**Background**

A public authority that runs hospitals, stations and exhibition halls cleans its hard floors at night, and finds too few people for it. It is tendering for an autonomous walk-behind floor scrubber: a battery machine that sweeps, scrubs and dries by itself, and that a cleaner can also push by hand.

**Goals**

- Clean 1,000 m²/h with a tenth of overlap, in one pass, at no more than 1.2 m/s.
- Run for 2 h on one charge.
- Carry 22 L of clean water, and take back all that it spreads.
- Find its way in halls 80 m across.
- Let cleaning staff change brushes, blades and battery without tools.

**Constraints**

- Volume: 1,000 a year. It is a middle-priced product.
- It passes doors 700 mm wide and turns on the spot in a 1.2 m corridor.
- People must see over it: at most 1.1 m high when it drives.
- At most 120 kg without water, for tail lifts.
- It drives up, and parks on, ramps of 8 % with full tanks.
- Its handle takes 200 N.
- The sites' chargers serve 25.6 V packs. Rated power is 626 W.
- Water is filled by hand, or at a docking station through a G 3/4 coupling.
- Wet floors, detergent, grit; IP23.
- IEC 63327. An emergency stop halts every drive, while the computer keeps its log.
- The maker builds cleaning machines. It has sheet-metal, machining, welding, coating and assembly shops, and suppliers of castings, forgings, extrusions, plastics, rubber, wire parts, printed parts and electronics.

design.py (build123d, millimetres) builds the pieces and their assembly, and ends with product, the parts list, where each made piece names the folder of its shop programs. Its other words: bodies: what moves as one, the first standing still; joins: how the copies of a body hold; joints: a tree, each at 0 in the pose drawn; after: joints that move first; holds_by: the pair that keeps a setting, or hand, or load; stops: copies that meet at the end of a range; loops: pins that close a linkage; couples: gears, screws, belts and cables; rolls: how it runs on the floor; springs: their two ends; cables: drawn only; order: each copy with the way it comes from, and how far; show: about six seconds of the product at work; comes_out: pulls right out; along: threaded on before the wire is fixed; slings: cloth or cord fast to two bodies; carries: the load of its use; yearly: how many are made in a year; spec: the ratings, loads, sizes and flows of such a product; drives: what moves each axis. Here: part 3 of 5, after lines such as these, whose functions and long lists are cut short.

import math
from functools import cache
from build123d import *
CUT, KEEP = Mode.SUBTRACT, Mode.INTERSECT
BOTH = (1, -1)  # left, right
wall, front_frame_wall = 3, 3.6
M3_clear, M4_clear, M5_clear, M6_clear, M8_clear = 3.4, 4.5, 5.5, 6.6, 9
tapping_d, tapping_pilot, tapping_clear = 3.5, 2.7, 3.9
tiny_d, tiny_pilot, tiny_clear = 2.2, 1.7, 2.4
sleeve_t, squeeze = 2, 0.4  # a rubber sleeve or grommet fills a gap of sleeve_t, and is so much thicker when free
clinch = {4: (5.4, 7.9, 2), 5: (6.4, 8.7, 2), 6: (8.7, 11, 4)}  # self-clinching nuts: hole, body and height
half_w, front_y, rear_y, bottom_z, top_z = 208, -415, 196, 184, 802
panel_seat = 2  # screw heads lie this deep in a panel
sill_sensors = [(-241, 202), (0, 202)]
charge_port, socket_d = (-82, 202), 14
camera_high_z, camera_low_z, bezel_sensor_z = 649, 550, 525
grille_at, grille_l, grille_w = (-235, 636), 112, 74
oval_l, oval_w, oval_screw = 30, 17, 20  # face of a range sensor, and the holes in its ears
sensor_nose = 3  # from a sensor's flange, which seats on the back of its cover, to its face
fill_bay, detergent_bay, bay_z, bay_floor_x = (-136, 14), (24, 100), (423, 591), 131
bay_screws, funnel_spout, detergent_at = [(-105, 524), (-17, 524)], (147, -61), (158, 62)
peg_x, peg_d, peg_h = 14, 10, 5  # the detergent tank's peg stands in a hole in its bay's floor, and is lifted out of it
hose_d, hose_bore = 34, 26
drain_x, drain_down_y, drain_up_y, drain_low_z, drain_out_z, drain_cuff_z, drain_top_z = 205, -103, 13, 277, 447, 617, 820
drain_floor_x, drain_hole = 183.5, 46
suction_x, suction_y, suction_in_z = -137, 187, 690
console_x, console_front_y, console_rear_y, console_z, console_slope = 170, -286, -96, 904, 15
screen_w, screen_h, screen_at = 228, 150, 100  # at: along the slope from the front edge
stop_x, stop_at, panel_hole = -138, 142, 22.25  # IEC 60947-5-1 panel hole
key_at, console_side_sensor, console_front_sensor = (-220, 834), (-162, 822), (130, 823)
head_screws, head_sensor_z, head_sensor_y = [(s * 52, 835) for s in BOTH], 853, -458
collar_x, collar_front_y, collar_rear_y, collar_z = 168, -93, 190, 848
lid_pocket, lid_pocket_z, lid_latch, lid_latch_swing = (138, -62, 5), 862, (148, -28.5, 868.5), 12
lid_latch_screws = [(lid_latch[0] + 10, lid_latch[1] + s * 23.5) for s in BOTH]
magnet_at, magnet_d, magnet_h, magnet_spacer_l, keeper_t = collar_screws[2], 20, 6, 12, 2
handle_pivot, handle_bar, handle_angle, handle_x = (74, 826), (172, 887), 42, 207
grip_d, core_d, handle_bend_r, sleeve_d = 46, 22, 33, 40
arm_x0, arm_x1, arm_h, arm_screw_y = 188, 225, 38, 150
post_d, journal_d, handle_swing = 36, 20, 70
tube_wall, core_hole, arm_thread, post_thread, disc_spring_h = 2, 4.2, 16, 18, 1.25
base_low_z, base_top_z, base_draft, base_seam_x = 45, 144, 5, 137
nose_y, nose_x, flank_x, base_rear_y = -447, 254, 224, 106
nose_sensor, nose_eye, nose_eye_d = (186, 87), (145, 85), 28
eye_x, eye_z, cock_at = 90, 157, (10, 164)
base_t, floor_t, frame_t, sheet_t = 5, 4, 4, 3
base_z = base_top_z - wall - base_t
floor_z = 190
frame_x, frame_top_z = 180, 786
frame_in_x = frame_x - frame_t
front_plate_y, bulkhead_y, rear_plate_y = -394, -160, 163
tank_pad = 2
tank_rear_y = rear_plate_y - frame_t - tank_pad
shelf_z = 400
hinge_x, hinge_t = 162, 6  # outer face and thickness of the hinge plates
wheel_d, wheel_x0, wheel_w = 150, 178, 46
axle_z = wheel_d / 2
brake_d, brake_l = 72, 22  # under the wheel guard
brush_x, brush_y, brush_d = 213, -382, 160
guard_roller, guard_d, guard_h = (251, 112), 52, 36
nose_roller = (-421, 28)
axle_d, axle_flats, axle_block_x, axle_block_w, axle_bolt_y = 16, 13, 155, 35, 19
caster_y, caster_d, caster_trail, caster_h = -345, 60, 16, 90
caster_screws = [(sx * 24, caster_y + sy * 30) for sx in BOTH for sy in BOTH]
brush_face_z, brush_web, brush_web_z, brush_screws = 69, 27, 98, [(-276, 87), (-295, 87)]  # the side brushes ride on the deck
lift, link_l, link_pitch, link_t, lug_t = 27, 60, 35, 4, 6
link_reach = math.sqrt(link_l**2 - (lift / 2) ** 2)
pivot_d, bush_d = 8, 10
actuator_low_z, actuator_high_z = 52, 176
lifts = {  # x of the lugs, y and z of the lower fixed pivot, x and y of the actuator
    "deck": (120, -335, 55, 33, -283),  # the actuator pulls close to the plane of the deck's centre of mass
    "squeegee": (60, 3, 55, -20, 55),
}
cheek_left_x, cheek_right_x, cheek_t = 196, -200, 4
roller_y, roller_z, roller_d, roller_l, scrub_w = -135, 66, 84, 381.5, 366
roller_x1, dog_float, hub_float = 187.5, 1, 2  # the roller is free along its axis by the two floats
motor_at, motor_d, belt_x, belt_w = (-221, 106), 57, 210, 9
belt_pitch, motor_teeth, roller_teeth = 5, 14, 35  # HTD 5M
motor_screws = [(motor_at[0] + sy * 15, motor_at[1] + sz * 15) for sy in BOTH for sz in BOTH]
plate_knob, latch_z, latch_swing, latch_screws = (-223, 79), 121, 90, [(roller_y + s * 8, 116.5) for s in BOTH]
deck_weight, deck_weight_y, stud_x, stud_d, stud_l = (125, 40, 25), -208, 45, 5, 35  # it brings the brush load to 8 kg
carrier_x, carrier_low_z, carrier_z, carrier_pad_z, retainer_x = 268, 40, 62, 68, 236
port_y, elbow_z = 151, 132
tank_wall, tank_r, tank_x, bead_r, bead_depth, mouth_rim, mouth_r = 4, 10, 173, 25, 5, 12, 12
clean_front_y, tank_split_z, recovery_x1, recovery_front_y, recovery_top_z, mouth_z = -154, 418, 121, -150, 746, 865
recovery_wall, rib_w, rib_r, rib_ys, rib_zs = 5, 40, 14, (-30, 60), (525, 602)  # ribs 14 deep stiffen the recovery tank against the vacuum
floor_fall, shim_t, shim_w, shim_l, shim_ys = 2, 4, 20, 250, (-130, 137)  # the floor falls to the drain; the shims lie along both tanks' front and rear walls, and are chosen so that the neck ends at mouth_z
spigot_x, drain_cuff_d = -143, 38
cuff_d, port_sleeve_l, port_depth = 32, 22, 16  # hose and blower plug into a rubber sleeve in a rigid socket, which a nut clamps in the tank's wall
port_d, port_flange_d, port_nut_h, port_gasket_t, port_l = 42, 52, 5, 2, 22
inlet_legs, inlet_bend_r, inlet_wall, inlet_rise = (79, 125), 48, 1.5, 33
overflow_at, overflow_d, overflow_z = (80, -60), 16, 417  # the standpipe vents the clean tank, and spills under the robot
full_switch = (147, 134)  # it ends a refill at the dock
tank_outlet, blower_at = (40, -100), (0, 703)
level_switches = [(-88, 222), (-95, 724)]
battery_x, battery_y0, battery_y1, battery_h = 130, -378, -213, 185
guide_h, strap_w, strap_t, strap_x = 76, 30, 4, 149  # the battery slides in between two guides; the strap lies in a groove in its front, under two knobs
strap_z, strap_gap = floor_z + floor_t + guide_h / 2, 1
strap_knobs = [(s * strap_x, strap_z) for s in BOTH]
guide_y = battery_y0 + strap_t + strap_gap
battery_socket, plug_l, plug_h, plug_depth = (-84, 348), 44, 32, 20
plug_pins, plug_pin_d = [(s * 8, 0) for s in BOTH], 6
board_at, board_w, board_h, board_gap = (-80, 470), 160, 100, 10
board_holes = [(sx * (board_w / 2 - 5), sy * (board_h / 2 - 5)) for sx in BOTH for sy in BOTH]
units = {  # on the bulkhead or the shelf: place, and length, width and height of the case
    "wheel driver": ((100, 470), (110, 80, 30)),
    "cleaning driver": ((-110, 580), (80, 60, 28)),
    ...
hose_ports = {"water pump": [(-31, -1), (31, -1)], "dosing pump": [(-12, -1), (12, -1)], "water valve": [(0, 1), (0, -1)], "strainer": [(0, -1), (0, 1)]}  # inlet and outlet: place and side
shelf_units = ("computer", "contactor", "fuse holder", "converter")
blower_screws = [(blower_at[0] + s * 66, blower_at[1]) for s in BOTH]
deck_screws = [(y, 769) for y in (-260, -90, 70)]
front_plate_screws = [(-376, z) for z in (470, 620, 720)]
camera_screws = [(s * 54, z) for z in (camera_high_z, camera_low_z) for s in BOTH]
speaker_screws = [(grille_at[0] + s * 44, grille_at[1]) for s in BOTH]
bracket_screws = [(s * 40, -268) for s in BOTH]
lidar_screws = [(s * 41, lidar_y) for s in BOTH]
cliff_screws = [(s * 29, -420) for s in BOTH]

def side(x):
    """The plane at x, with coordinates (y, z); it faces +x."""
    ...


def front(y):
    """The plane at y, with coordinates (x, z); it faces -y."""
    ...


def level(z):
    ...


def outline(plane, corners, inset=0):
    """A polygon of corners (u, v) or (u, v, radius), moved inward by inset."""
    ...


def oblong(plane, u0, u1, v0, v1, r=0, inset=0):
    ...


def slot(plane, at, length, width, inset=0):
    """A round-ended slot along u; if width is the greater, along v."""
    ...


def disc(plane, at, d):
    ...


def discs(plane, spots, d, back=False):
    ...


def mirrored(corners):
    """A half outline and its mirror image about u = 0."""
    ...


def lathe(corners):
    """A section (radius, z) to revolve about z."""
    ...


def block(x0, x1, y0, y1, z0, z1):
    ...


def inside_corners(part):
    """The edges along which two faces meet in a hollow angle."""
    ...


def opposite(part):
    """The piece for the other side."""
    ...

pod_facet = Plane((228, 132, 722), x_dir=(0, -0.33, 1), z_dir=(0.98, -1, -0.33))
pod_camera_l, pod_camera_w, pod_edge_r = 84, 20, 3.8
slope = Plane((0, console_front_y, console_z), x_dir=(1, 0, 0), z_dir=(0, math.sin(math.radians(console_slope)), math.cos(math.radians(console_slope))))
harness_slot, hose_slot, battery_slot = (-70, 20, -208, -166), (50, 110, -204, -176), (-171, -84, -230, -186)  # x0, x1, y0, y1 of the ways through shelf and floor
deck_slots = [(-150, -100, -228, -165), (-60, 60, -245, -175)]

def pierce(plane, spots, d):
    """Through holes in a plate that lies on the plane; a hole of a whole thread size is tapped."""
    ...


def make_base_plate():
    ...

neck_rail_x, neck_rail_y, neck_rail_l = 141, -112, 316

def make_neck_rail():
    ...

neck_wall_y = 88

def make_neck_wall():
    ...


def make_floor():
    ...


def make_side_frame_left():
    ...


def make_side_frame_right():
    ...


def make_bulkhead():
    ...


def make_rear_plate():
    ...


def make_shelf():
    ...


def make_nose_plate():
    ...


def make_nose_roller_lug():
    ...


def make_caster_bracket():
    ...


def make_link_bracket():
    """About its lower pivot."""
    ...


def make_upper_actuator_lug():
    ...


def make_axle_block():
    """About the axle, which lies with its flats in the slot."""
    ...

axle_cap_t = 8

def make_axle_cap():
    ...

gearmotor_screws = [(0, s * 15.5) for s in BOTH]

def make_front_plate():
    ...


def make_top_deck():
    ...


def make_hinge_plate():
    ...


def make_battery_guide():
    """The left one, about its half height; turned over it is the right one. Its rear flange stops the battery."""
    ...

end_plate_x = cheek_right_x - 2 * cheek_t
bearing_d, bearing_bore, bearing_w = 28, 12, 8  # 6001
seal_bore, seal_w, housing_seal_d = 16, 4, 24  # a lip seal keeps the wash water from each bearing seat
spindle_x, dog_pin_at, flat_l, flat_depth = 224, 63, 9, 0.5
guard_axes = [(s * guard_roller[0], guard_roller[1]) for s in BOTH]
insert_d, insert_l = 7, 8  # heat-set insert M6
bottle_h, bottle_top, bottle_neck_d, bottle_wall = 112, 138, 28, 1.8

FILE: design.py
@cache
def bottle_form(t=0):
    """About the foot of its neck's axis; the grip stands out of the bay."""
    with BuildPart() as form:
        extrude(outline(front(33 - t), [(-22, 0, 8), (44, 0, 8), (44, 90, 5), (68, 96, 8), (68, bottle_h + 10, 8), (-22, bottle_h + 10, 8)], t), 66 - 2 * t)
        fillet([edge for face in form.faces().filter_by(Axis.Y) for edge in face.edges()], 7 - t)
        extrude(disc(level(bottle_h), (0, 0), bottle_neck_d - 2 * t), bottle_top - bottle_h)
        extrude(-disc(level(t), (peg_x, 0), peg_d - 2 * t), peg_h)
        fillet(form.edges().group_by(Axis.Z)[0], 2.5 - t)
        if t:
            fillet(form.edges().filter_by(GeomType.CIRCLE).filter_by(lambda e: abs(e.radius - bottle_neck_d / 2 + t) < 0.01).sort_by(Axis.Z)[0], 0.9 * t)
    return form.part


def make_detergent_tank():
    with BuildPart() as tank:
        add(bottle_form())
        add(bottle_form(bottle_wall), mode=CUT)
    return tank.part


# ---------------------------------------------------------------- handle
leg_way = Vector(0, math.cos(math.radians(handle_angle)), math.sin(math.radians(handle_angle)))
handle_plane = Plane((0, *handle_bar), x_dir=(1, 0, 0), z_dir=Vector(1, 0, 0).cross(leg_way))
leg_l = round((handle_bar[1] - handle_pivot[1]) / leg_way.Z)
grip_leg = handle_bend_r + 1
grip_screws = [(s * 75, 0) for s in BOTH] + [(s * (handle_x - handle_bend_r * (1 - math.sqrt(0.5))), -handle_bend_r * (1 - math.sqrt(0.5))) for s in BOTH]


def handle_bar_solid(d, leg):
    with BuildPart() as bar:
        with BuildLine() as path:
            FilletPolyline((-handle_x, -leg), (-handle_x, 0), (handle_x, 0), (handle_x, -leg), radius=handle_bend_r)
        sweep(disc(front(-leg), (-handle_x, 0), d), path.line)
    return bar.part


def make_handle_core():
    with BuildPart() as core:
        add(handle_bar_solid(core_d, leg_l))
        add(handle_bar_solid(core_d - 2 * tube_wall, leg_l), mode=CUT)
        extrude(discs(level(-20), grip_screws, core_hole), 40, mode=CUT)
    return core.part


def grip_half(upper):
    """Drawn above z = 0; the lower half is turned over."""
    seat = core_d / 2 + 0.2
    with BuildPart() as half:
        add(handle_bar_solid(grip_d, grip_leg))
        add(handle_bar_solid(grip_d - 2 * wall, grip_leg + 1), mode=CUT)
        add([Solid.make_cone(5.5 + 1.5 * upper, 6 + 1.5 * upper, 15, Plane((x, y, seat - 1.2))) & handle_bar_solid(grip_d - 1, grip_leg) for x, y in grip_screws])
        fillet(inside_corners(half.part), 1)
        ribs = [Solid.extrude_taper(oblong(level(-1), x - 0.7, x + 0.7, -grip_d / 2, grip_d / 2), (0, 0, grip_d / 2 + 1), -0.8) for x in (-160, -110, -35, 35, 110, 160)]
        add([rib & handle_bar_solid(grip_d - wall, grip_leg) for rib in ribs])
        add(handle_bar_solid(core_d, grip_leg + 1), mode=CUT)
        split(bisect_by=Plane.XY)
        if upper:
            extrude(discs(level(seat + 3), grip_screws, 8), 20, mode=CUT)
        extrude(discs(level(seat - 1), grip_screws, tapping_clear if upper else tapping_pilot), 20 if upper else 10.5, mode=CUT)
    return half.part


def make_grip_upper():
    return grip_half(True)


def make_grip_lower():
    return grip_half(False)


sleeve_l = (handle_bar[1] - handle_pivot[1] - arm_h / 2) / leg_way.Z - grip_leg - 0.2


@cache
def make_handle_sleeve():
    """Along -y from the grip; the slanted end lies on the arm."""
    with BuildPart() as sleeve:
        extrude(disc(front(0), (0, 0), sleeve_d), 60)
        extrude(disc(front(0), (0, 0), sleeve_d - 2 * tube_wall), 60, mode=CUT)
        split(bisect_by=Plane((0, -sleeve_l, 0), z_dir=(0, leg_way.Z, leg_way.Y)))
    return sleeve.part


arm_l = arm_screw_y + 24 - handle_pivot[0]
stop_r, stop_pin_d, stop_hole_d, stop_depth, washer_pocket = 14, 5, 4.97, 6.4, (27, 9)


def arm_outline(plane):
    """About the pivot: u points to the rear."""
    return oblong(plane, -arm_h / 2, arm_l, -arm_h / 2, arm_h / 2, arm_h / 2)


def leg_hole():
    """Floor and direction of the hole for the handle's core, about the pivot."""
    return Vector(handle_x - arm_x0, handle_bar[0] - handle_pivot[0], handle_bar[1] - handle_pivot[1]) - leg_way * leg_l, leg_way


core_screw, core_screw_l = tuple(leg_hole()[0] + leg_way * 11)[1:], 9  # a set screw under the arm's cap holds the core


@cache
def make_handle_arm_left():
    w = arm_x1 - arm_x0
    with BuildPart() as arm:
        extrude(arm_outline(side(0)), w)
        extrude(disc(side(0), (0, 0), journal_d), w, mode=CUT)
        extrude(disc(side(w - washer_pocket[1]), (0, 0), washer_pocket[0]), w, mode=CUT)
        extrude(disc(side(w - arm_thread), (arm_screw_y - handle_pivot[0], 0), 6), arm_thread, mode=CUT)
        extrude(disc(side(w - core_screw_l), core_screw, 5), core_screw_l, mode=CUT)
        with BuildSketch(side(0)):  # the stop pin runs in this slot
            with BuildLine(mode=Mode.PRIVATE) as track:
                CenterArc((0, 0), stop_r, 270 - handle_swing, handle_swing)
            SlotArc(track.edge(), stop_pin_d + 0.1)
        extrude(amount=stop_depth, mode=CUT)
        add(Solid.make_cylinder(core_d / 2 + 0.05, 60, Plane(leg_hole()[0], z_dir=leg_way)), mode=CUT)
    return arm.part


def make_handle_arm_right():
    return opposite(make_handle_arm_left())


arm_cap_t = 5


@cache
def make_arm_cap():
    with BuildPart() as cap:
        extrude(arm_outline(side(0)), arm_cap_t)
        pierce(side(0), [(0, 0)], 15)
        pierce(side(0), [(arm_screw_y - handle_pivot[0], 0)], M6_clear)
    return cap.part


thrust_x = arm_x1 - washer_pocket[1]
post_l, journal_end, post_end = arm_x0 - hinge_x, thrust_x - 0.3 - hinge_x, thrust_x + 1 + disc_spring_h - hinge_x


@cache
def make_handle_post():
    """Along z from the face that is welded to the hinge plate."""
    r = journal_d / 2 - 0.03
    with BuildPart() as post:
        revolve(lathe([(0, -hinge_t), (7.5, -hinge_t), (8, 0.5 - hinge_t), (8, 0), (post_d / 2, 0), (post_d / 2, post_l), (r, post_l), (r, journal_end - 0.5), (r - 0.5, journal_end), (6, journal_end), (6, post_end), (0, post_end)]), Axis.Z)
        extrude(disc(level(post_end - post_thread), (0, 0), 8), post_thread, mode=CUT)
        extrude(disc(level(0), (0, -stop_r), stop_hole_d), post_l, mode=CUT)
    return post.part


# ---------------------------------------------------------------- power board
def make_power_board():
    with BuildPart() as board:
        extrude(oblong(Plane.XY, -board_w / 2, board_w / 2, -board_h / 2, board_h / 2), 1.6)
        pierce(Plane.XY, board_holes, 3.2)
    return board.part


# ---------------------------------------------------------------- standard parts
def turned(corners):
    with BuildPart() as part:
        revolve(lathe(corners), Axis.Z)
    return part.part


@cache
def make_ring(bore, outside, height):
    return turned([(bore / 2, 0), (outside / 2, 0), (outside / 2, height), (bore / 2, height)])


def socket_screw(d, length, head, top, key):
    tip = [(0, -length), (0.39 * d, -length), (d / 2, 0.11 * d - length), (d / 2, 0)]
    with BuildPart() as screw:
        revolve(lathe(tip + head + [(0, top)]), Axis.Z)
        with BuildSketch(level(top)):
            RegularPolygon(key / 2, 6, major_radius=False)
        extrude(amount=-0.55 * top, mode=CUT)
    return screw.part


@cache
def make_button_screw(d, length):
    across, high, key = {3: (5.7, 1.65, 2), 4: (7.6, 2.2, 2.5), 5: (9.5, 2.75, 3), 6: (10.5, 3.3, 4), 8: (14, 4.4, 5)}[d]
    return socket_screw(d, length, [(across / 2, 0), (across / 2, 0.2 * high), (0.42 * across, 0.6 * high), (0.26 * across, high)], high, key)


@cache
def make_cap_screw(d, length):
    across, key = {3: (5.5, 2.5), 4: (7, 3), 5: (8.5, 4), 6: (10, 5), 8: (13, 6)}[d]
    return socket_screw(d, length, [(across / 2, 0), (across / 2, 0.9 * d), (0.45 * across, d)], d, key)


@cache
def make_tapping_screw(length):
    with BuildPart() as screw:
        revolve(lathe([(0, -length), (0.35, -length), (tapping_d / 2, 2.8 - length), (tapping_d / 2, 0), (3.3, 0), (3.3, 1.7), (2.25, 2.9), (0, 2.9)]), Axis.Z)
        with Locations((0, 0, 2.9)):
            Box(3.4, 0.8, 2.6, mode=CUT)
            Box(0.8, 3.4, 2.6, mode=CUT)
    return screw.part


@cache
def make_tiny_screw():
    with BuildPart() as screw:
        revolve(lathe([(0, -6.5), (0.2, -6.5), (tiny_d / 2, -4.7), (tiny_d / 2, 0), (2.1, 0), (2.1, 1.1), (1.4, 1.8), (0, 1.8)]), Axis.Z)
        with Locations((0, 0, 1.8)):
            Box(2, 0.5, 1.6, mode=CUT)
            Box(0.5, 2, 1.6, mode=CUT)
    return screw.part


@cache
def make_shoulder_screw(shoulder, thread):
    """ISO 7379; z = 0 is the step that seats on the work."""
    with BuildPart() as screw:
        revolve(lathe([(0, -thread), (2.4, -thread), (3, 0.6 - thread), (3, 0), (pivot_d / 2 - 0.03, 0), (pivot_d / 2 - 0.03, shoulder), (6.5, shoulder), (6.5, shoulder + 5), (6, shoulder + 5.5), (0, shoulder + 5.5)]), Axis.Z)
        with BuildSketch(level(shoulder + 5.5)):
            RegularPolygon(2, 6, major_radius=False)
        extrude(amount=-3, mode=CUT)
    return screw.part


@cache
def make_hexagon(flats, height, bore, stud=0):
    """A nut, or a spacer with a stud below and a tapped hole above."""
    with BuildPart() as part:
        with BuildSketch():
            RegularPolygon(flats / 2, 6, major_radius=False)
        extrude(amount=height)
        extrude(-disc(level(height), (0, 0), bore), min(height, 2.4 * bore) if not stud else min(height - 2, 10), mode=CUT)
        if stud:
            extrude(-disc(Plane.XY, (0, 0), bore), stud)
    return part.part


@cache
def make_rod(d, length):
    return turned([(0, 0), (d / 2 - 0.3, 0), (d / 2, 0.3), (d / 2, length - 0.3), (d / 2 - 0.3, length), (0, length)])


def make_bearing_outer():
    return make_ring(17.7, bearing_d, bearing_w)


def make_bearing_inner():
    return make_ring(bearing_bore, 17.1, bearing_w)


def make_lip_seal(outside):
    """Its lip, at z = 0, faces the water."""
    r, rim = seal_bore / 2, (outside + squeeze / 2) / 2
    return turned([(r - 0.1, 0), (r + 1.2, 0), (r + 1.8, 2.5), (rim - 1.2, 2.5), (rim - 1.2, 0), (rim, 0), (rim, seal_w), (r + 0.8, seal_w), (r - 0.1, 0.6)])


@cache
def make_dowel(d, length):
    c = d / 10
    return turned([(0, 0), (d / 2 - c, 0), (d / 2, c), (d / 2, length - c), (d / 2 - c, length), (0, length)])


@cache
def make_set_screw(d, length):
    with BuildPart() as screw:
        revolve(lathe([(0, -length), (0.39 * d, -length), (d / 2, 0.11 * d - length), (d / 2, 0), (0, 0)]), Axis.Z)
        with BuildSketch():
            RegularPolygon(d / 4, 6, major_radius=False)
        extrude(amount=-2, mode=CUT)
    return screw.part


@cache
def make_clinch_nut(d):
    hole, body, height = clinch[d]
    return turned([(d / 2, -0.9), (hole / 2, -0.9), (hole / 2, 0), (body / 2, 0), (body / 2, height), (d / 2, height)])


@cache
def make_clinch_stud():
    """Its head lies flush in the sheet, whose far face is z = 0."""
    return turned([(0, 0), (stud_d / 2, 0), (stud_d / 2, stud_l - 0.6), (stud_d / 2 - 0.6, stud_l), (0, stud_l)])


@cache
def make_lock_nut(d):
    flats, height, top, collar_d, top_d = {5: (8, 4.7, 6.2, 7.5, 6.4), 8: (13, 6.8, 9.2, 12.2, 10.4)}[d]
    with BuildPart() as nut:
        add(make_hexagon(flats, height, d))
        revolve(lathe([(d / 2, height), (collar_d / 2, height), (top_d / 2, top), (d / 2, top)]), Axis.Z)
    return nut.part


@cache
def make_disc_spring():
    """As fitted; at this height it gives 600 N."""
    return turned([(12, 0), (12.5, 0), (12.5, 0.9), (6.6, disc_spring_h), (6.1, disc_spring_h), (6.1, disc_spring_h - 0.9)])


@cache
def make_insert():
    return turned([(3, 0), (insert_d / 2, 0), (insert_d / 2, -insert_l), (3, -insert_l)])


@cache
def make_bush():
    return turned([(pivot_d / 2, -1), (7.5, -1), (7.5, 0), (bush_d / 2, 0), (bush_d / 2, link_t + 0.5), (pivot_d / 2, link_t + 0.5)])


@cache
def make_knob(stud, neck):
    """Three-lobed; z = 0 bears on the work."""
    with BuildPart() as knob:
        extrude(disc(level(neck), (0, 0), 46), 10)
        with PolarLocations(30, 3, 30):
            Cylinder(17, 80, mode=CUT)
        fillet(knob.edges().filter_by(Axis.Z), 3)
        fillet(knob.faces().sort_by(Axis.Z)[-1].edges(), 2.5)
        extrude(disc(Plane.XY, (0, 0), 15), neck)
        extrude(-disc(Plane.XY, (0, 0), 6), stud)
    return knob.part


@cache
def make_thumb_screw():
    """M3 x 8, with a knurled head; z = 0 bears on the work."""
    with BuildPart() as screw:
        revolve(lathe([(0, -8), (1.2, -8), (1.5, -7.7), (1.5, 0), (3, 0), (3, 5), (6, 5), (6, 7.5), (0, 7.5)]), Axis.Z)
        with Locations(level(6.25)), PolarLocations(6.1, 24):
            Cylinder(0.4, 3, mode=CUT)
    return screw.part


def make_plate_knob():
    with BuildPart() as knob:
        revolve(lathe([(0, -12), (3, -12), (3, 0), (23, 0), (23, 4), (21.5, 9, 2), (4, 10), (4, 6), (0, 6)]), Axis.Z)
        with Locations(level(4)), PolarLocations(31, 3, 30):
            Cylinder(18, 10, align=(Align.CENTER, Align.CENTER, Align.MIN), mode=CUT)
    return knob.part


latch_x = end_plate_x - 6


def make_latch_base():
    """About its pin, which lies along y."""
    with BuildPart() as base:
        add(block(5, 10, -17, 17, -9, 0))
        extrude([outline(front(y), [(5, -9), (5, 0), (3, 4, 3), (-4, 4, 3), (-4, -4, 3)]) for y in (17, -14)], 3)
        extrude(disc(front(17), (0, 0), 3), 34)
        extrude(discs(side(5), [(y - roller_y, z - latch_z) for y, z in latch_screws], 4), 5, mode=CUT)
    return base.part


def make_latch_lever():
    """It hangs over the end plate and hides the idler's screw; open, its heel lies on the base."""
    hub = roller_z - latch_z
    with BuildPart() as lever:
        extrude(outline(side(-1), mirrored([(13.9, hub - 13, 13), (13.9, -10)])), 7)
        extrude(outline(front(13.9), [(-1, -12), (3.5, -12), (3.5, -1), (0, 0), (0, 9), (-3, 9, 2), (-3, -3)]), 27.8)
        extrude(disc(front(13.9), (0, 0), 9), 27.8)
        extrude(disc(front(14), (0, 0), 3.1), 28, mode=CUT)
        extrude(disc(side(1.5), (0, hub), 15), 5, mode=CUT)
    return lever.part


def make_lid_latch_base():
    """About its pin, which lies along y."""
    foot, half = lid_pocket_z - lid_latch[2], lid_latch_screws[0][1] - lid_latch[1]
    with BuildPart() as base:
        extrude(outline(front(half), [(-7, foot), (2, foot), (2, foot + 2), (-4.6, foot + 2), (-4.6, 1.2), (-7, 1.2)]), 2 * half)
        extrude([outline(front(s * half + 3), [(-5, foot), (14, foot), (14, foot + 2), (5, foot + 2), (5, 5.5, 3), (-5, 5.5, 3)]) for s in BOTH], 6)
        extrude(disc(front(half), (0, 0), 3), 2 * half)
        extrude(discs(level(foot), [(x - lid_latch[0], y - lid_latch[1]) for x, y in lid_latch_screws], tiny_clear), 2, mode=CUT)
    return base.part


def make_lid_latch_paddle():
    """Lifted, it swings the hook clear of the collar; the hook's ramp lets the lid be pushed shut."""
    half, catch = lid_latch_screws[0][1] - lid_latch[1] - 3.2, collar_z - wall - 0.1 - lid_latch[2]
    with BuildPart() as paddle:
        extrude([outline(front(half), [(-6, 2.5), (18, 2.5), (18, 5.5, 2), (-6, 5.5, 1)])], 2 * half)
        extrude(disc(front(half), (0, 0), 8), 2 * half)
        extrude(outline(front(6), [(2, 3), (5, 3), (5, catch - 7.4), (3.5, catch - 7.4), (-1.2, catch - 1.4), (-1.2, catch), (2, catch)]), 12)
        extrude(disc(front(half), (0, 0), 3.1), 2 * half, mode=CUT)
    return paddle.part


def make_magnet():
    return turned([(0, -8), (2, -8), (2, 0), (magnet_d / 2, 0), (magnet_d / 2, magnet_h), (3.5, magnet_h), (3.5, magnet_h - 1), (0, magnet_h - 1)])


def make_keeper():
    return turned([(3, 0), (magnet_d / 2, 0), (magnet_d / 2, keeper_t), (1.6, keeper_t), (1.6, 1.4)])


def make_keeper_screw():
    """z = 0 is the top of its countersunk head."""
    with BuildPart() as screw:
        revolve(lathe([(0, -12), (0.3, -12), (1.5, -9.6), (1.5, -1.5), (3, 0), (0, 0)]), Axis.Z)
        Box(3, 0.7, 2, mode=CUT)
        Box(0.7, 3, 2, mode=CUT)
    return screw.part


@cache
def make_eye_bolt():
    with BuildPart() as eye:
        revolve(lathe([(0, -13), (4, -13), (4, 0), (10, 0), (10, 6), (6, 10), (0, 10)]), Axis.Z)
        with Locations(Plane((0, 0, 21), z_dir=(1, 0, 0))):
            Torus(14, 4)
    return eye.part


def make_drain_cock():
    with BuildPart() as cock:
        revolve(lathe([(0, -24), (4, -24), (4, -14), (8, -14), (8, 0), (10, 0), (10, 12), (4, 14), (4, 22), (0, 22)]), Axis.Z)
        extrude(outline(level(22), mirrored([(18, 4, 2), (18, -2, 2), (4, -3, 3), (3, -16, 2)])), 4)
    return cock.part


# ---------------------------------------------------------------- bought drives and running gear
@cache
def make_hub_stator():
    """Along z, outward, from the wheel's inner face."""
    inner = axle_block_x - axle_block_w / 2 - 3 - wheel_x0
    with BuildPart() as stator:
        revolve(lathe([(0, inner), (axle_d / 2, inner), (axle_d / 2, 9), (22, 9), (22, 12), (49, 12), (49, 34), (22, 34), (22, 37), (axle_d / 2, 37), (axle_d / 2, wheel_w + brake_l), (0, wheel_w + brake_l)]), Axis.Z)
        for s in BOTH:
            add(block(-10, 10, s * axle_flats / 2, s * 10, inner, -3), mode=CUT)
        extrude(disc(level(inner), (0, 0), 7.5), 15, mode=CUT)
    return stator.part


@cache
def make_hub_rotor():
    r = axle_d / 2 + 0.05
    with BuildPart() as rotor:
        revolve(lathe([(r, 0), (61, 0), (61, wheel_w), (r, wheel_w), (r, 37.2), (24, 37.2), (24, 40), (50, 40), (50, 6), (24, 6), (24, 8.8), (r, 8.8)]), Axis.Z)
        with Locations(level(wheel_w)), PolarLocations(56, 6):
            Cylinder(3, 4, mode=CUT)
    return rotor.part


@cache
def make_hub_brake():
    """Keyed on the fixed axle; springs press its lining on the rotor's cover unless its coil or its release lever holds it off."""
    with BuildPart() as brake:
        revolve(lathe([(axle_d / 2, wheel_w + 0.3), (brake_d / 2, wheel_w + 0.3), (brake_d / 2, wheel_w + brake_l, 2), (axle_d / 2, wheel_w + brake_l)]), Axis.Z)
        extrude(oblong(level(wheel_w + 8), -6, 6, -brake_d / 2 - 4, 2 - brake_d / 2, 1), 8)
    return brake.part


@cache
def make_tyre():
    return turned([(61, 0), (wheel_d / 2, 0, 9), (wheel_d / 2, wheel_w, 9), (61, wheel_w)])


def make_caster_plate():
    with BuildPart() as plate:
        extrude(-oblong(Plane.XY, -32, 32, -38, 38, 6), 3)
        revolve(lathe([(0, -16), (11, -16), (11, -13.1), (6, -13.1), (6, -8), (22, -8), (22, -3), (0, -3)]), Axis.Z)
        pierce(Plane.XY, [(x, y - caster_y) for x, y in caster_screws], M6_clear)
    return plate.part


def make_caster_fork():
    z = caster_d / 2 - caster_h
    with BuildPart() as fork:
        extrude(-disc(level(-8.1), (0, 0), 46), 4.9)
        extrude([outline(side(x), [(-14, -11), (14, -11), (caster_trail + 11, z - 9, 9), (caster_trail - 9, z - 9, 9)]) for x in (15, -18)], 3)
        extrude(disc(side(-20), (caster_trail, z), 8), 40)
        extrude(disc(level(-20), (0, 0), 12.1), 20, mode=CUT)
    return fork.part


def make_caster_wheel():
    return turned([(4.05, -14.8), (10, -14.8), (12, -12), (caster_d / 2, -12, 6), (caster_d / 2, 12, 6), (12, 12), (10, 14.8), (4.05, 14.8)])


@cache
def make_guard_roller():
    return turned([(6.05, 0), (guard_d / 2, 0, 1.5), (guard_d / 2, guard_h, 1.5), (15, guard_h), (14, guard_h - 4), (10, guard_h - 4), (10, guard_h), (6.05, guard_h)])


@cache
def make_gearmotor():
    with BuildPart() as motor:
        revolve(lathe([(3.05, -3), (6, -3), (6, 0), (18.5, 0), (18.5, 27), (17, 27), (17, 60, 2), (0, 60), (0, 12), (3.05, 12)]), Axis.Z)
        extrude(discs(Plane.XY, gearmotor_screws, 3), 7, mode=CUT)
    return motor.part


brush_hub_z = brush_face_z - 11


@cache
def make_gearmotor_shaft():
    with BuildPart() as shaft:
        extrude(disc(level(-23), (0, 0), 6), 34.9)
        add(block(2.5, 4, -4, 4, -23, brush_hub_z - brush_face_z), mode=CUT)
        extrude(disc(level(-23), (0, 0), 3), 9, mode=CUT)
    return shaft.part


@cache
def make_side_brush():
    shaft_end = brush_face_z - 23
    with BuildPart() as tuft:
        with BuildSketch(Plane((22, 0, shaft_end + 3), z_dir=(55, 0, -32))):
            Circle(2.8)
        extrude(amount=63, taper=-2.6)
    with BuildPart() as brush:
        revolve(lathe([(1.7, shaft_end - 3), (20, shaft_end - 3), (27, shaft_end + 5), (27, shaft_end + 9), (10, brush_hub_z), (1.7, brush_hub_z)]), Axis.Z)
        with PolarLocations(0, 22):
            add(tuft.part)
        extrude(disc(level(shaft_end), (0, 0), 6.05) - oblong(level(shaft_end), 2.52, 5, -5, 5), 20, mode=CUT)
    return brush.part


actuator_l = actuator_high_z - actuator_low_z


@cache
def make_actuator():
    """Hangs from its eye, whose axis is x."""
    with BuildPart() as case:
        extrude(disc(side(-5.75), (0, 0), 18), 11.5)
        add(block(-5.75, 5.75, -7, 7, -12, 0))
        extrude(-slot(level(-12), (0, -17), 32, 66), 24)
        extrude([-disc(level(-36), (0, 0), 24), -disc(level(-36), (0, -33), 30)], 58)
        extrude(disc(side(-8), (0, 0), pivot_d + 0.04), 16, mode=CUT)
        extrude(-disc(level(-36), (0, 0), 11.6), 58, mode=CUT)
    return case.part


@cache
def make_actuator_rod():
    with BuildPart() as rod:
        extrude(disc(side(-5.75), (0, 0), 18), 11.5)
        extrude(disc(level(5), (0, 0), 11.46), actuator_l - 41.1)
        extrude(disc(side(-8), (0, 0), pivot_d + 0.04), 16, mode=CUT)
    return rod.part


def make_roller_motor():
    """Its face on z = 0, the shaft along +z."""
    with BuildPart() as motor:
        revolve(lathe([(4.05, 2), (11, 2), (11, 0), (motor_d / 2, 0), (motor_d / 2, -95, 3), (0, -95), (0, -80.2), (4.05, -80.2), (4.05, -70.2), (15.5, -70.2), (15.5, -14.8), (4.05, -14.8)]), Axis.Z)
        extrude(discs(level(-8), [(y - motor_at[0], z - motor_at[1]) for y, z in motor_screws], 4), 8, mode=CUT)
    return motor.part


def make_roller_rotor():
    with BuildPart() as rotor:
        revolve(lathe([(0, -80), (4, -80), (4, -70), (15, -70), (15, -15), (4, -15), (4, 28), (0, 28)]), Axis.Z)
        add(block(-4, 4, 4 - flat_depth, 5, 28 - flat_l, 28), mode=CUT)
    return rotor.part


def pulley_r(teeth):
    return teeth * belt_pitch / math.tau - 0.57


@cache
def make_pulley(teeth, bore):
    """About the belt's middle. The large one has a hub that runs against the bearing, the small one a collar outside."""
    r, half, large = pulley_r(teeth), belt_w / 2 + 0.5, teeth == roller_teeth
    with BuildPart() as pulley:
        Cylinder(r, 2 * half)
        with PolarLocations(r - 0.5, teeth):
            Cylinder(1.5, 2 * half, mode=CUT)
        extrude([disc(level(z), (0, 0), 2 * r + 4.5) for z in (-half - 1, half)], 1)
        extrude(disc(level(half), (0, 0), 24 if large else 18), 8)
        if large:
            extrude(disc(level(cheek_left_x - belt_x), (0, 0), 16), belt_x - cheek_left_x)
        Cylinder(bore / 2, 60, mode=CUT)
        extrude(disc(side(0), (0, half + 4.5), 4), 20, mode=CUT)
    return pulley.part


def belt_loop(more):
    (ya, za), (yb, zb), a, b = motor_at, (roller_y, roller_z), pulley_r(motor_teeth) + more, pulley_r(roller_teeth) + more
    along, spread = math.atan2(zb - za, yb - ya), math.acos((a - b) / math.hypot(yb - ya, zb - za))
    at = lambda y, z, r, angle: Vector(belt_x - belt_w / 2, y + r * math.cos(along + angle), z + r * math.sin(along + angle))
    small, large = [at(ya, za, a, angle) for angle in (spread, math.pi, -spread)], [at(yb, zb, b, angle) for angle in (-spread, 0, spread)]
    return Face(Wire([Edge.make_three_point_arc(*small), Edge.make_line(small[2], large[0]), Edge.make_three_point_arc(*large), Edge.make_line(large[2], small[0])]))


def make_belt():
    with BuildPart() as belt:
        extrude(belt_loop(1.7), belt_w, dir=(1, 0, 0))
        extrude(belt_loop(0.01), belt_w, dir=(1, 0, 0), mode=CUT)
    return belt.part


def make_roller():
    """Along z from its driven end, where a slot takes the dog."""
    start, dog = (roller_l - scrub_w) / 2, dog_pin_at - (spindle_x - roller_x1)
    with BuildPart() as roller:
        extrude(disc(Plane.XY, (0, 0), 50), roller_l)
        with BuildSketch(level(start)):
            with PolarLocations(0, 14):
                Polygon((23, -2), (roller_d / 2 - 0.3, -4.5), (roller_d / 2, 0), (roller_d / 2 - 0.3, 4.5), (23, 2), align=None)
        extrude(amount=scrub_w)
        extrude(disc(Plane.XY, (0, 0), 40), 16, mode=CUT)
        extrude(disc(Plane.XY, (0, 0), 16.1), 37, mode=CUT)
        extrude(oblong(Plane.XY, -16, 16, -2.55, 2.55), dog + 2.5 + dog_float, mode=CUT)
        extrude(disc(level(45), (0, 0), 36), roller_l, mode=CUT)
    return roller.part


# ---------------------------------------------------------------- bought electrics and plumbing
@cache
def make_unit(name):
    """A cased unit on two ears, with cooling ribs if it is electronic, and two socket strips or two hose ports."""
    length, width, height = units[name][1]
    with BuildPart() as unit:
        extrude(slot(Plane.XY, (0, 0), length + 26, 16), 3)
        extrude(oblong(Plane.XY, -length / 2, length / 2, -width / 2, width / 2, 4), height)
        if name in hose_ports:
            fillet(unit.edges().group_by(Axis.Z)[-1], 3.5)
            for x, s in hose_ports[name]:
                extrude(disc(front(s * width / 2), (x, 28), 8), -8 * s)
            if name == "strainer":
                extrude(-disc(side(-length / 2), (15, 28), 5), 6)  # the detergent joins here
                extrude(slot(level(height), (0, -14), 30, 7), 5)  # its tap
        else:
            extrude(oblong(front(-width / 2), -length / 2 + 6, length / 2 - 6, 8, 20), 9)
            extrude(-oblong(front(width / 2), -length / 2 + 6, length / 2 - 6, 8, 20), 9)
            if length > 60:
                with Locations(level(height)), GridLocations(10, 1, length // 10 - 1, 1):
                    Box(5, width, 8, mode=CUT)
        pierce(Plane.XY, [(s * (length / 2 + 7), 0) for s in BOTH], M3_clear)
    return unit.part


def make_battery():
    face, z0 = front(battery_y0), floor_z + floor_t
    with BuildPart() as battery:
        extrude(oblong(Plane.XY, -battery_x, battery_x, battery_y0, battery_y1, 8), battery_h)
        fillet(battery.edges().group_by(Axis.Z)[-1], 4)
        extrude(oblong(front(battery_y0 + 14), -50, 50, 120, 150, 8), 20, mode=CUT)
        extrude(-oblong(face, -140, 140, strap_z - z0 - strap_w / 2, strap_z - z0 + strap_w / 2, 0, -0.3), strap_t, mode=CUT)
        socket = face.shift_origin((battery_socket[0], battery_y0, battery_socket[1] - z0))
        extrude(-plug_nose(socket, -0.2), 8, mode=CUT)
        extrude(discs(socket, plug_pins, plug_pin_d - 0.06, back=True), 21, mode=CUT)  # sprung contacts
    return battery.part


def plug_nose(plane, inset=0):
    """Its cut corner keys it."""
    return outline(plane, [(-16, -9, 2), (16, -9, 2), (16, 3, 2), (10, 9, 2), (-16, 9, 2)], inset)


def make_battery_plug():
    with BuildPart() as body:
        extrude(oblong(Plane.XY, -plug_l / 2, plug_l / 2, -plug_h / 2, plug_h / 2, 3), plug_depth)
        fillet(body.edges().group_by(Axis.Z)[-1], 2)
        extrude(-plug_nose(Plane.XY), 7.5)
        extrude(discs(Plane.XY, plug_pins, plug_pin_d, back=True), 20)
    return body.part


def make_blower():
    """Its foot on z = 0; the inlet reaches back through the bulkhead into the recovery tank."""
    with BuildPart() as blower:
        revolve(lathe([(hose_bore / 2, -22), (cuff_d / 2, -22), (cuff_d / 2, 0), (54, 0), (54, 46, 6), (36, 50), (36, 100), (40, 100), (40, 122, 6), (0, 122), (0, 20), (hose_bore / 2, 20)]), Axis.Z)
        extrude(slot(Plane.XY, (0, 0), 148, 18) - disc(Plane.XY, (0, 0), hose_bore), 3)
        extrude(disc(side(0), (-36, 24), 28), 75)
        extrude(disc(level(8), (0, 0), 100), 32, mode=CUT)
        extrude(disc(side(10), (-36, 24), 24), 65, mode=CUT)
        pierce(Plane.XY, [(x - blower_at[0], 0) for x, _ in blower_screws], M5_clear)
    return blower.part


def port_section(bore):
    """A socket through the recovery tank's wall, whose outside is z = 0; the flange lies inside, on a gasket."""
    r, flange, seat, sleeve = port_d / 2, port_flange_d / 2, -recovery_wall - port_gasket_t, cuff_d / 2 + sleeve_t
    floor = port_nut_h - port_sleeve_l - 1
    return [(bore / 2, -port_l), (r, -port_l), (r, seat - 4), (flange, seat - 4), (flange, seat), (r, seat), (r, port_nut_h), (sleeve, port_nut_h), (sleeve, floor), (bore / 2, floor)]


def make_inlet_socket():
    return turned(port_section(cuff_d - 2 * inlet_wall))


@cache
def make_port_nut():
    with BuildPart() as nut:
        add(make_ring(port_d, port_flange_d, port_nut_h))
        with PolarLocations(port_flange_d / 2, 4):
            Box(4, 6, 20, mode=CUT)
    return nut.part


def make_float_valve():
    """Its socket lies along y, with the outside of the tank's wall at the origin; the standpipe holds the ball's cage up in the tank's neck."""
    y, x, top = 101, 45, 101
    with BuildPart() as cage:
        revolve(lathe([(0, 5), (22, 5), (22, top, 4), (0, top)]), Axis.Z)
        revolve(lathe([(0, 8), (19, 8), (19, 54), (13, 58), (13, 64), (19, 66), (19, top - 3), (0, top - 3)]), Axis.Z, mode=CUT)
        with Locations(level(31)), PolarLocations(20, 8):
            Box(8, 8, 38, mode=CUT)
    with BuildPart() as valve:
        extrude(disc(level(-18), (0, y), 36), top + 18)
        extrude(disc(front(y), (0, 0), cuff_d), y - port_l)
        extrude(disc(side(0), (y, top - 19), 30), x - 17)
        with Locations((x, y)):
            add(cage.part)
        with Locations(front(0)):
            add(turned(port_section(hose_bore)))
        extrude(disc(level(-15), (0, y), 30), top + 12, mode=CUT)
        extrude(disc(front(y), (0, 0), hose_bore), y, mode=CUT)
        extrude(disc(side(0), (y, top - 19), hose_bore), x, mode=CUT)
    return valve.part


@cache
def make_tank_shim():
    with BuildPart() as shim:
        extrude(-oblong(Plane.XY, -shim_l / 2, shim_l / 2, -shim_w / 2, shim_w / 2), shim_t)
    return shim.part


def make_overflow_pipe():
    """Its flange lies under z = 0."""
    r, top, end = overflow_d / 2, overflow_z - floor_z - floor_t, base_z - 4 - floor_z - floor_t
    return turned([(r - 1.5, end), (r, end), (r, -2), (r + 6, -2), (r + 6, 0), (r, 0), (r, top), (r - 1.5, top)])


def make_fill_boss():
    return turned([(hose_bore / 2, tank_pad), (20, tank_pad), (20, 0), (16, 0), (16, -12), (hose_bore / 2, -12)])


@cache
def make_grommet(hole, length=7):
    """Its collar lies on z = 0; the rubber is squeezed between the hole and the stem."""
    outer, inner = (hole + squeeze) / 2, (hole - squeeze) / 2 - sleeve_t
    return turned([(inner, -length), (outer - 0.5, -length), (outer, 1.5 - length), (outer, 0), (hole / 2 + 3, 0), (hole / 2 + 3, 2), (inner, 2)])


@cache
def make_sleeve(length, width):
    """It lies on a sensor's flange, and seals an opening of this size."""
    with BuildPart() as sleeve:
        extrude(slot(Plane.XY, (0, 0), length, width, -squeeze / 2) if length > width else disc(Plane.XY, (0, 0), width + squeeze), sensor_nose)
        chamfer(sleeve.edges().group_by(Axis.Z)[-1], 0.5)
        extrude(slot(Plane.XY, (0, 0), length, width, sleeve_t + squeeze / 2) if length > width else disc(Plane.XY, (0, 0), width - squeeze - 2 * sleeve_t), sensor_nose, mode=CUT)
    return sleeve.part


@cache
def make_edge_trim(opening):
    with BuildPart() as trim:
        extrude(oblong(Plane.XY, *opening, 8, -3), 2)
        extrude(-oblong(Plane.XY, *opening, 8, -squeeze / 2), 6)
        extrude(oblong(level(-6), *opening, 8, sleeve_t), 8, mode=CUT)
    return trim.part


def make_fill_coupling():
    return turned([(8, -12), (hose_bore / 2, -12), (hose_bore / 2, tank_pad), (17, tank_pad), (17, 58), (15, 58), (15, 20), (8, 16)])


def make_spray_elbow():
    """Its stem is pushed into the bar along -z; the hose tail points along +x."""
    with BuildPart() as elbow:
        revolve(lathe([(2, -10), (3, -10), (3.3, -6), (3, -6), (3.3, -2), (3, -2), (3, 0), (4, 0), (4, 12), (0, 12), (0, 9), (2, 9)]), Axis.Z)
        extrude(disc(side(2.5), (0, 7), 6), 14)
        extrude(disc(side(0), (0, 7), 3.6), 17, mode=CUT)
    return elbow.part


def make_tank_outlet():
    """One tail feeds the strainer, and the other the drain cock."""
    with BuildPart() as outlet:
        revolve(lathe([(3, 22), (4.5, 22), (4.5, 8), (11, 8), (11, 2), (6, 2), (6, -7), (3, -7)]), Axis.Z)
        extrude(disc(front(-3.2), (0, 17), 6), 9)
        extrude(disc(front(0), (0, 17), 4), 13, mode=CUT)
    return outlet.part


@cache
def make_tank_insert():
    return turned([(3, tank_pad), (11, tank_pad), (11, 0), (5, 0), (5, -14), (0, -14), (0, -12), (3, -12)])


@cache
def make_level_switch():
    return turned([(0, -45), (5.5, -45), (5.5, -14), (6, -12), (6, 2), (11, 2), (11, 6), (4, 6), (4, 14), (0, 14)])


def make_elbow():
    """Its foot on z = 0, the outlet along +x."""
    rise = elbow_z - 90
    with BuildPart() as elbow:
        extrude(disc(Plane.XY, (0, 0), 38), rise)
        with Locations((0, 0, rise)):
            Sphere(21)
        extrude(disc(side(0), (0, rise), 41), 30)
        extrude(disc(Plane.XY, (0, 0), 27.6), rise + 8, taper=0.6, mode=CUT)
        extrude(disc(side(0), (0, rise), hose_bore), 30, mode=CUT)
        extrude(disc(side(18), (0, rise), cuff_d - 2 * squeeze), 12, mode=CUT)
    return elbow.part


def hose_run(start, way, length, d=None):
    """A straight length of hose: corrugated, or plain at the diameter d."""
    ribs, root = max(round(length / 8), 1), hose_d / 2 - 2
    pitch = length / ribs
    skin = [(d / 2, 0), (d / 2, length)] if d else [(r, (k + f) * pitch) for k in range(ribs) for r, f in ((root, 0), (hose_d / 2, 0.3), (hose_d / 2, 0.7))] + [(root, length)]
    return turned([(hose_bore / 2, 0), *skin, (hose_bore / 2, length)]).moved(Plane(start, z_dir=way).location)

def hose_bend(start, way, toward, radius, angle, ribbed=True):
    way, toward = Vector(way), Vector(toward)
    axis, mouth = Axis(Vector(start) + toward * radius, way.cross(toward)), Plane(start, z_dir=way, x_dir=toward)
    ring = lambda d: disc(mouth, (0, 0), d) - disc(mouth, (0, 0), hose_bore)
    ribs = round(math.radians(angle) * radius / 8)
    with BuildPart() as bend:
        revolve(ring(hose_d - 4 if ribbed else hose_d - 1), axis, angle)
        if ribbed:
            rib = Solid.revolve((disc(mouth, (0, 0), hose_d) - disc(mouth, (0, 0), hose_d - 6)).faces()[0], angle / ribs / 2, axis)
            add([rib.rotate(axis, angle / ribs * (k + 0.25)) for k in range(ribs)])
    return bend.part


cuff_r = 22


def make_drain_hose():
    x, r, z = -drain_x, (drain_up_y - drain_down_y) / 2, drain_out_z - cuff_r
    grip, on, off = (cuff_d - squeeze) / 2, 22, drain_x - cuff_r - tank_x + 1  # the cuff on the tank's spigot
    cuff = [(hose_bore / 2, 0), (21, 0), (21, 40), (17, 42), (17, 125), (19, 126), (19, 147), (21, 148), (21, 194), (23, 194), (23, drain_top_z - drain_cuff_z, 2), (0, drain_top_z - drain_cuff_z), (0, 196), (hose_bore / 2, 196)]
    with BuildPart() as hose:
        with Locations(Plane((1 - tank_x, drain_down_y, drain_out_z), z_dir=(-1, 0, 0))):
            add(turned([(grip, -on), (drain_cuff_d / 2, -on), (drain_cuff_d / 2, 3), ((hose_d - 1) / 2, off), (hose_bore / 2, off), (hose_bore / 2, 0), (grip, 0)]))
        add(hose_bend((x + cuff_r, drain_down_y, drain_out_z), (-1, 0, 0), (0, 0, -1), cuff_r, 90, False))
        add(hose_run((x, drain_down_y, z), (0, 0, -1), z - drain_low_z - r))
        add(hose_bend((x, drain_down_y, drain_low_z + r), (0, 0, -1), (0, 1, 0), r, 180))
        add(hose_run((x, drain_up_y, drain_low_z + r), (0, 0, 1), drain_cuff_z - drain_low_z - r))
        with Locations((x, drain_up_y, drain_cuff_z)):
            add(turned(cuff))
        extrude(slot(side(x - 2), (drain_up_y - 40, drain_top_z - 16), 40, 20) - slot(side(x - 2), (drain_up_y - 40, drain_top_z - 16), 34, 14), 4)  # the cap's strap
    return hose.part


elbow_way = Vector(suction_x, suction_y - port_y).normalized()


def make_suction_hose():
    r, z, y = 60, suction_in_z - cuff_r, tank_rear_y - port_depth
    run = math.hypot(suction_x, suction_y - port_y) - r
    foot = Vector(0, port_y, elbow_z)
    with BuildPart() as hose:
        add(hose_run((suction_x, y, suction_in_z), (0, 1, 0), suction_y - cuff_r - y, cuff_d))
        add(hose_bend((suction_x, suction_y - cuff_r, suction_in_z), (0, 1, 0), (0, 0, -1), cuff_r, 90, False))
        add(hose_run((suction_x, suction_y, z), (0, 0, -1), z - elbow_z - r))
        add(hose_bend((suction_x, suction_y, elbow_z + r), (0, 0, -1), -elbow_way, r, 90))
        add(hose_run(foot + elbow_way * run, -elbow_way, run - 31))
        add(hose_run(foot + elbow_way * 31, -elbow_way, 13, cuff_d))
    return hose.part


def make_cuff_clip():
    """On its foot; the cuff lies along y, and snaps in past the two lips."""
    centre, lip = drain_x - drain_floor_x, (hose_d - 3) / 2
    with BuildPart() as clip:
        extrude(outline(front(18), mirrored([(14, 0), (21, centre - 8, 8), (21, centre + 6, 8), (19.5, centre + 12, 1)])), 36)
        extrude([disc(front(18), (0, centre), hose_d), outline(front(18), mirrored([(lip, centre), (lip, centre + 8), (lip + 2.5, centre + 13)]))], 36, mode=CUT)
        extrude(disc(level(1.5), (0, 0), 8.4), 10, mode=CUT)
        pierce(Plane.XY, [(0, 0)], M4_clear)
    return clip.part


def make_bottle_cap():
    return turned([(13.5, -12), (16.5, -12), (16.5, 2, 1), (3, 2), (3, 9), (2, 9), (2, -128), (3, -128), (3, 0), (13.5, 0)][::-1])


@cache
def make_range_sensor():
    """Its ears lie behind z = 0."""
    with BuildPart() as sensor:
        extrude(-slot(level(sensor_nose), (0, 0), oval_l, oval_w, sleeve_t), 12)
        chamfer(sensor.edges().group_by(Axis.Z)[-1], 0.8)
        extrude(-slot(Plane.XY, (0, 0), 2 * oval_screw + 6, 9), 4)
        extrude(-slot(Plane.XY, (0, 0), oval_l, oval_w), 4)
        extrude(-oblong(level(sensor_nose - 12), -5, 5, -3, 3), 4)
        extrude(discs(level(-4), [(s * oval_screw, 0) for s in BOTH], tiny_pilot), 4, mode=CUT)
    return sensor.part


@cache
def make_round_sensor():
    """Its flange lies behind z = 0."""
    r, flange = nose_eye_d / 2 - sleeve_t, nose_eye_d / 2 + 3
    return turned([(0, -12), (4, -12), (4, -8), (r, -8), (r, -2), (flange, -2), (flange, 0), (r, 0), (r, sensor_nose + 2), (8, sensor_nose + 5.5, 12), (0, sensor_nose + 6)])


@cache
def make_planar_lidar():
    """Hangs from z = 0."""
    with BuildPart() as lidar:
        revolve(lathe([(0, 0), (21, 0), (21, -22), (20, -23), (20, -42, 2), (0, -42)]), Axis.Z)
        extrude(discs(level(-50), [(0, s * 17) for s in BOTH], 5.8), 41, mode=CUT)
        pierce(level(-4), [(0, s * 17) for s in BOTH], M3_clear)
    return lidar.part


def make_lidar():
    with BuildPart() as lidar:
        revolve(lathe([(0, 0), (32, 0), (32, 54), (29, 56), (29, 79, 20), (0, 79)]), Axis.Z)
        extrude(slot(Plane.XY, (0, 0), 94, 16), 3)
        pierce(Plane.XY, [(x, 0) for x, _ in lidar_screws], M3_clear)
    return lidar.part


def lenses(plane):
    return discs(plane, [(u, 0) for u in (-26, -6, 10, 26)], 9, back=True)


@cache
def make_depth_camera():
    """Its ears lie behind z = 0, and it looks along +z."""
    with BuildPart() as camera:
        extrude(slot(level(-12), (0, 0), 90, 25), 25)
        extrude(-slot(Plane.XY, (0, 0), 122, 16), 3)
        extrude(lenses(level(13)), 1, mode=CUT)
        pierce(Plane.XY, [(x, 0) for x, _ in camera_screws[:2]], M3_clear)
    return camera.part


@cache
def make_pod_camera():
    """Its flange lies behind z = 0."""
    with BuildPart() as camera:
        extrude(-slot(level(2), (0, 0), pod_camera_l, pod_camera_w, sleeve_t), 16)
        extrude(-slot(Plane.XY, (0, 0), pod_camera_l, pod_camera_w, -2.5), 1.5)
        extrude(lenses(level(2)), 0.6, mode=CUT)
    return camera.part


def make_cliff_camera():
    """Hangs from z = 0 and looks down and ahead."""
    with BuildPart() as camera:
        extrude(outline(side(-22), [(-12, 0), (12, 0), (12, -27), (4, -27), (-12, -13)]), 44)
        extrude(-slot(Plane.XY, (0, 0), 68, 10), 3)
        pierce(Plane.XY, [(x, 0) for x, _ in cliff_screws], M3_clear)
    return camera.part


def make_screen():
    with BuildPart() as screen:
        extrude(oblong(Plane.XY, -screen_w / 2, screen_w / 2, -screen_h / 2, screen_h / 2, 6), 2)
        extrude(-oblong(Plane.XY, -screen_w / 2 + 7, screen_w / 2 - 7, -screen_h / 2 + 9, screen_h / 2 - 9, 3), 6)
    return screen.part


def make_stop_switch():
    return turned([(0, -38), (11, -38), (11, 0), (16, 0), (16, 10), (6, 10), (6, 4), (0, 4)])


def make_stop_button():
    with BuildPart() as button:
        revolve(lathe([(0, 4), (6, 4), (6, 10), (18, 10), (18, 20), (20, 20), (20, 27, 2), (0, 28)]), Axis.Z)
        with Locations(level(24)), PolarLocations(20.4, 24):
            Cylinder(1.2, 10, mode=CUT)
    return button.part


def make_key_switch():
    with BuildPart() as switch:
        revolve(lathe([(0, -34), (11, -34), (11, 0), (15.5, 0), (15.5, 2), (12, 5), (8, 5), (8, 4), (0, 4)]), Axis.Z)
        extrude(outline(side(-1.5), mirrored([(4, 3), (4, 9), (11, 13, 3), (11, 31, 6)])), 3)
        extrude(disc(side(-2), (0, 25), 5), 4, mode=CUT)
        with Locations((0, -9, 25)):
            Torus(11, 0.8)
    return switch.part


@cache
def make_speaker():
    with BuildPart() as speaker:
        extrude(slot(Plane.XY, (0, 0), 100, 14), 2)
        extrude(slot(Plane.XY, (0, 0), 76, 50), 21)
        extrude(-slot(level(21), (0, 0), 70, 44), 8, taper=55, mode=CUT)
        pierce(Plane.XY, [(y - grille_at[0], 0) for y, _ in speaker_screws], M4_clear)
    return speaker.part


@cache
def make_led_strip(length):
    with BuildPart() as strip:
        extrude(oblong(Plane.XY, -length / 2, length / 2, -5, 5), 1.5)
        with Locations(level(2)), GridLocations(20, 1, length // 20, 1):
            Box(5, 5, 1.6)
    return strip.part


def make_charge_socket():
    with BuildPart() as socket:
        extrude(-disc(Plane.XY, (0, 0), socket_d), 14)
        extrude(slot(Plane.XY, (0, 0), 32, 20), 3)
        extrude(oblong(level(1), -7, 7, -12, 12, 2), 3)
    return socket.part


# ---------------------------------------------------------------- places; each has its z along the named way
def above(z, at=(0, 0), spin=0):
    return Pos(*at, z) * Rot(0, 0, spin)


def below(z, at):
    return Pos(*at, z) * Rot(180, 0, 0)


def outward(s, x, at):
    return Plane((s * x, *at), x_dir=(0, s, 0), z_dir=(s, 0, 0)).location


def ahead(y, at):
    return Plane((at[0], y, at[1]), x_dir=(1, 0, 0), z_dir=(0, -1, 0)).location


def astern(y, at):
    return Plane((at[0], y, at[1]), x_dir=(-1, 0, 0), z_dir=(0, 1, 0)).location


def both_sides(x, spots):
    return [outward(s, x, at) for s in BOTH for at in spots]


def insides(x, spots):
    return [outward(-s, -x, at) for s in BOTH for at in spots]


def plates(x, t, at=(0, 0)):
    """A flat piece of thickness t on the left and the right, from x outward."""
    return [Pos(x, *at), Pos(-x - t, *at)]


def link_pivots(name):
    """Side, x of the lug's face, fixed pivot and moving pivot of each of a lift's four links."""
    x, y, z, *_ = lifts[name]
    return [(s, x + lug_t, (y, z + up), (y + link_reach, z + up + lift / 2)) for s in BOTH for up in (0, link_pitch)]


def unit_place(name):
    at = units[name][0]
    return above(shelf_z + sheet_t, at) if name in shelf_units else ahead(bulkhead_y, at)


all_links = link_pivots("deck") + link_pivots("squeegee")
actuators = [lifts[name][3:] for name in lifts]
deck_floor_z = floor_z + floor_t
roller_at = (roller_y, roller_z)
brushes = [(s * brush_x, brush_y) for s in BOTH]
panel_x = half_w - panel_seat
key_place = outward(-1, console_x - (key_at[1] - top_z + 1) * math.tan(math.radians(1)), key_at) * Rot(-1, 0, 0)
stop_place = slope.location * Pos(stop_x, stop_at)


def in_strip(s, at):
    """On the back of the sensor strip, which is swept and leans."""
    sweep, lean = math.atan(11 / (nose_x - 3)), math.radians(base_draft)
    y = nose_y + at[0] * math.tan(sweep) + (wall + (at[1] - base_low_z + 2) * math.tan(lean)) / math.cos(sweep)
    return Plane((s * at[0], y, at[1]), x_dir=(math.cos(sweep), s * math.sin(sweep), 0), z_dir=(s * math.sin(sweep), -math.cos(sweep), math.tan(lean))).location


def in_console(place):
    """From a place on the outline of the console's foot to the back of its leaning wall."""
    return place * Pos(0, 0, -wall - (place.position.Z - top_z + 1) * math.tan(math.radians(1))) * Rot(-1, 0, 0)


round_sensors = [in_strip(s, nose_eye) for s in BOTH]
range_sensors = [
    *[in_strip(s, nose_sensor) for s in BOTH],
    *both_sides(half_w - wall, sill_sensors),
    *[in_console(place) for place in both_sides(console_x, [console_side_sensor])],
    *[in_console(ahead(console_front_y, (s * console_front_sensor[0], console_front_sensor[1]))) for s in BOTH],
    ahead(head_sensor_y + 2.5, (0, head_sensor_z)),
    ahead(front_y - 7, (0, bezel_sensor_z)),
]
sensor_screws = [place * Pos(s * oval_screw, 0, t) for place, t in zip(range_sensors[6:11], [wall] * 4 + [2.5]) for s in BOTH]

if __name__ == "__main__":
    here = Pos()
    bottle_place = Pos(*detergent_at, bay_z[0] + (half_w + 1 - detergent_at[0]) * math.tan(math.radians(1))) * Rot(0, 1, 0)
    pod_planes = [pod_facet, Plane(*(Vector(-v.X, v.Y, v.Z) for v in (pod_facet.origin, pod_facet.x_dir, pod_facet.z_dir)))]
    pulleys = [outward(1, belt_x, at) * Rot(0, 0, 90) for at in (roller_at, motor_at)]
    bearings = [outward(1, x, roller_at) for x in (cheek_left_x - 2 * bearing_w, cheek_left_x - bearing_w, roller_x1 - roller_l)]
    roller_axles = [above(carrier_pad_z, at) for at in guard_axes] + [outward(1, -guard_h / 2 - 0.5, nose_roller)]
    switch_places = [ahead(y, at) for y, at in zip((clean_front_y, recovery_front_y), level_switches)] + [above(tank_split_z, full_switch)]
    tank_ports = [ahead(recovery_front_y, blower_at), astern(tank_rear_y, (suction_x, suction_in_z))]
    pod_cameras = [plane.location * Pos(6, 0, -2.5) for plane in pod_planes]
    under_deck = frame_top_z - sheet_t
    assembly = Compound(children=[
        # chassis
        here * make_base_plate(),  # Base plate-1
        *[above(base_z + base_t, (s * neck_rail_x, neck_rail_y), 90 - 90 * s) * make_neck_rail() for s in BOTH],  # Neck rail
        here * make_neck_wall(),  # Neck wall-1
        here * make_floor(),  # Floor-1
        Pos(frame_in_x, 0, 0) * make_side_frame_left(),  # Side frame left-1
        Pos(-frame_x, 0, 0) * make_side_frame_right(),  # Side frame right-1
        here * make_bulkhead(),  # Bulkhead-1
        here * make_rear_plate(),  # Rear plate-1
        here * make_shelf(),  # Shelf-1
        here * make_nose_plate(),  # Nose plate-1
        here * make_nose_roller_lug(),  # Nose roller lug-1
        here * make_caster_bracket(),  # Caster bracket-1
        *[Pos(0, 0, strap_z) * Rot(0, 90 - 90 * s, 0) * make_battery_guide() for s in BOTH],  # Battery guide
        *[astern(guide_y + sheet_t, at) * make_clinch_nut(6) for at in strap_knobs],  # Guide nut
        *[place * make_link_bracket() for x, y, z, *_ in lifts.values() for place in plates(x, lug_t, (y, z))],  # Link bracket
        *[Pos(x + 6, y, actuator_high_z) * Rot(90, 0, 0) * make_upper_actuator_lug() for x, y in actuators],  # Upper actuator lug
        here * make_front_plate(),  # Front plate-1
        *[place * make_clinch_nut(5) for place in insides(frame_in_x - sheet_t, front_plate_screws)],  # Front plate nut
        *[place * make_button_screw(5, 10) for place in both_sides(frame_x, front_plate_screws)],  # Front plate screw
        here * make_top_deck(),  # Top deck-1
        *[place * make_clinch_nut(5) for place in insides(frame_in_x - sheet_t, deck_screws) + [below(under_deck, at) for at in bracket_screws]],  # Top deck nut
        *[place * make_button_screw(5, 10) for place in both_sides(frame_x, deck_screws)],  # Top deck screw
        above(frame_top_z) * make_edge_trim(deck_slots[0]),  # Switch lead trim-1
        above(frame_top_z) * make_edge_trim(deck_slots[1]),  # Screen lead trim-1
        *[place * make_hinge_plate() for place in plates(hinge_x - hinge_t, hinge_t)],  # Hinge plate
        *[astern(neck_wall_y, (s * eye_x, eye_z)) * make_eye_bolt() for s in BOTH],  # Eye bolt
        *[ahead(neck_wall_y - frame_t, (s * eye_x, eye_z)) * make_hexagon(13, 6.8, 8) for s in BOTH],  # Eye nut
        *[above(z) * make_edge_trim(harness_slot) for z in (deck_floor_z, shelf_z + sheet_t)],  # Harness trim
        above(deck_floor_z) * make_edge_trim(hose_slot),  # Hose trim-1
        above(shelf_z + sheet_t) * make_edge_trim(battery_slot),  # Battery lead trim-1
        # wheels
        *[Pos(s * axle_block_x, 0, axle_z) * make_axle_block() for s in BOTH],  # Axle block
        *[Pos(s * axle_block_x, 0, axle_z - axle_flats / 2 - axle_cap_t) * make_axle_cap() for s in BOTH],  # Axle cap
        *[below(axle_z - axle_flats / 2 - axle_cap_t, (s * axle_block_x, v * axle_bolt_y)) * make_cap_screw(8, 90) for s in BOTH for v in BOTH],  # Axle bolt
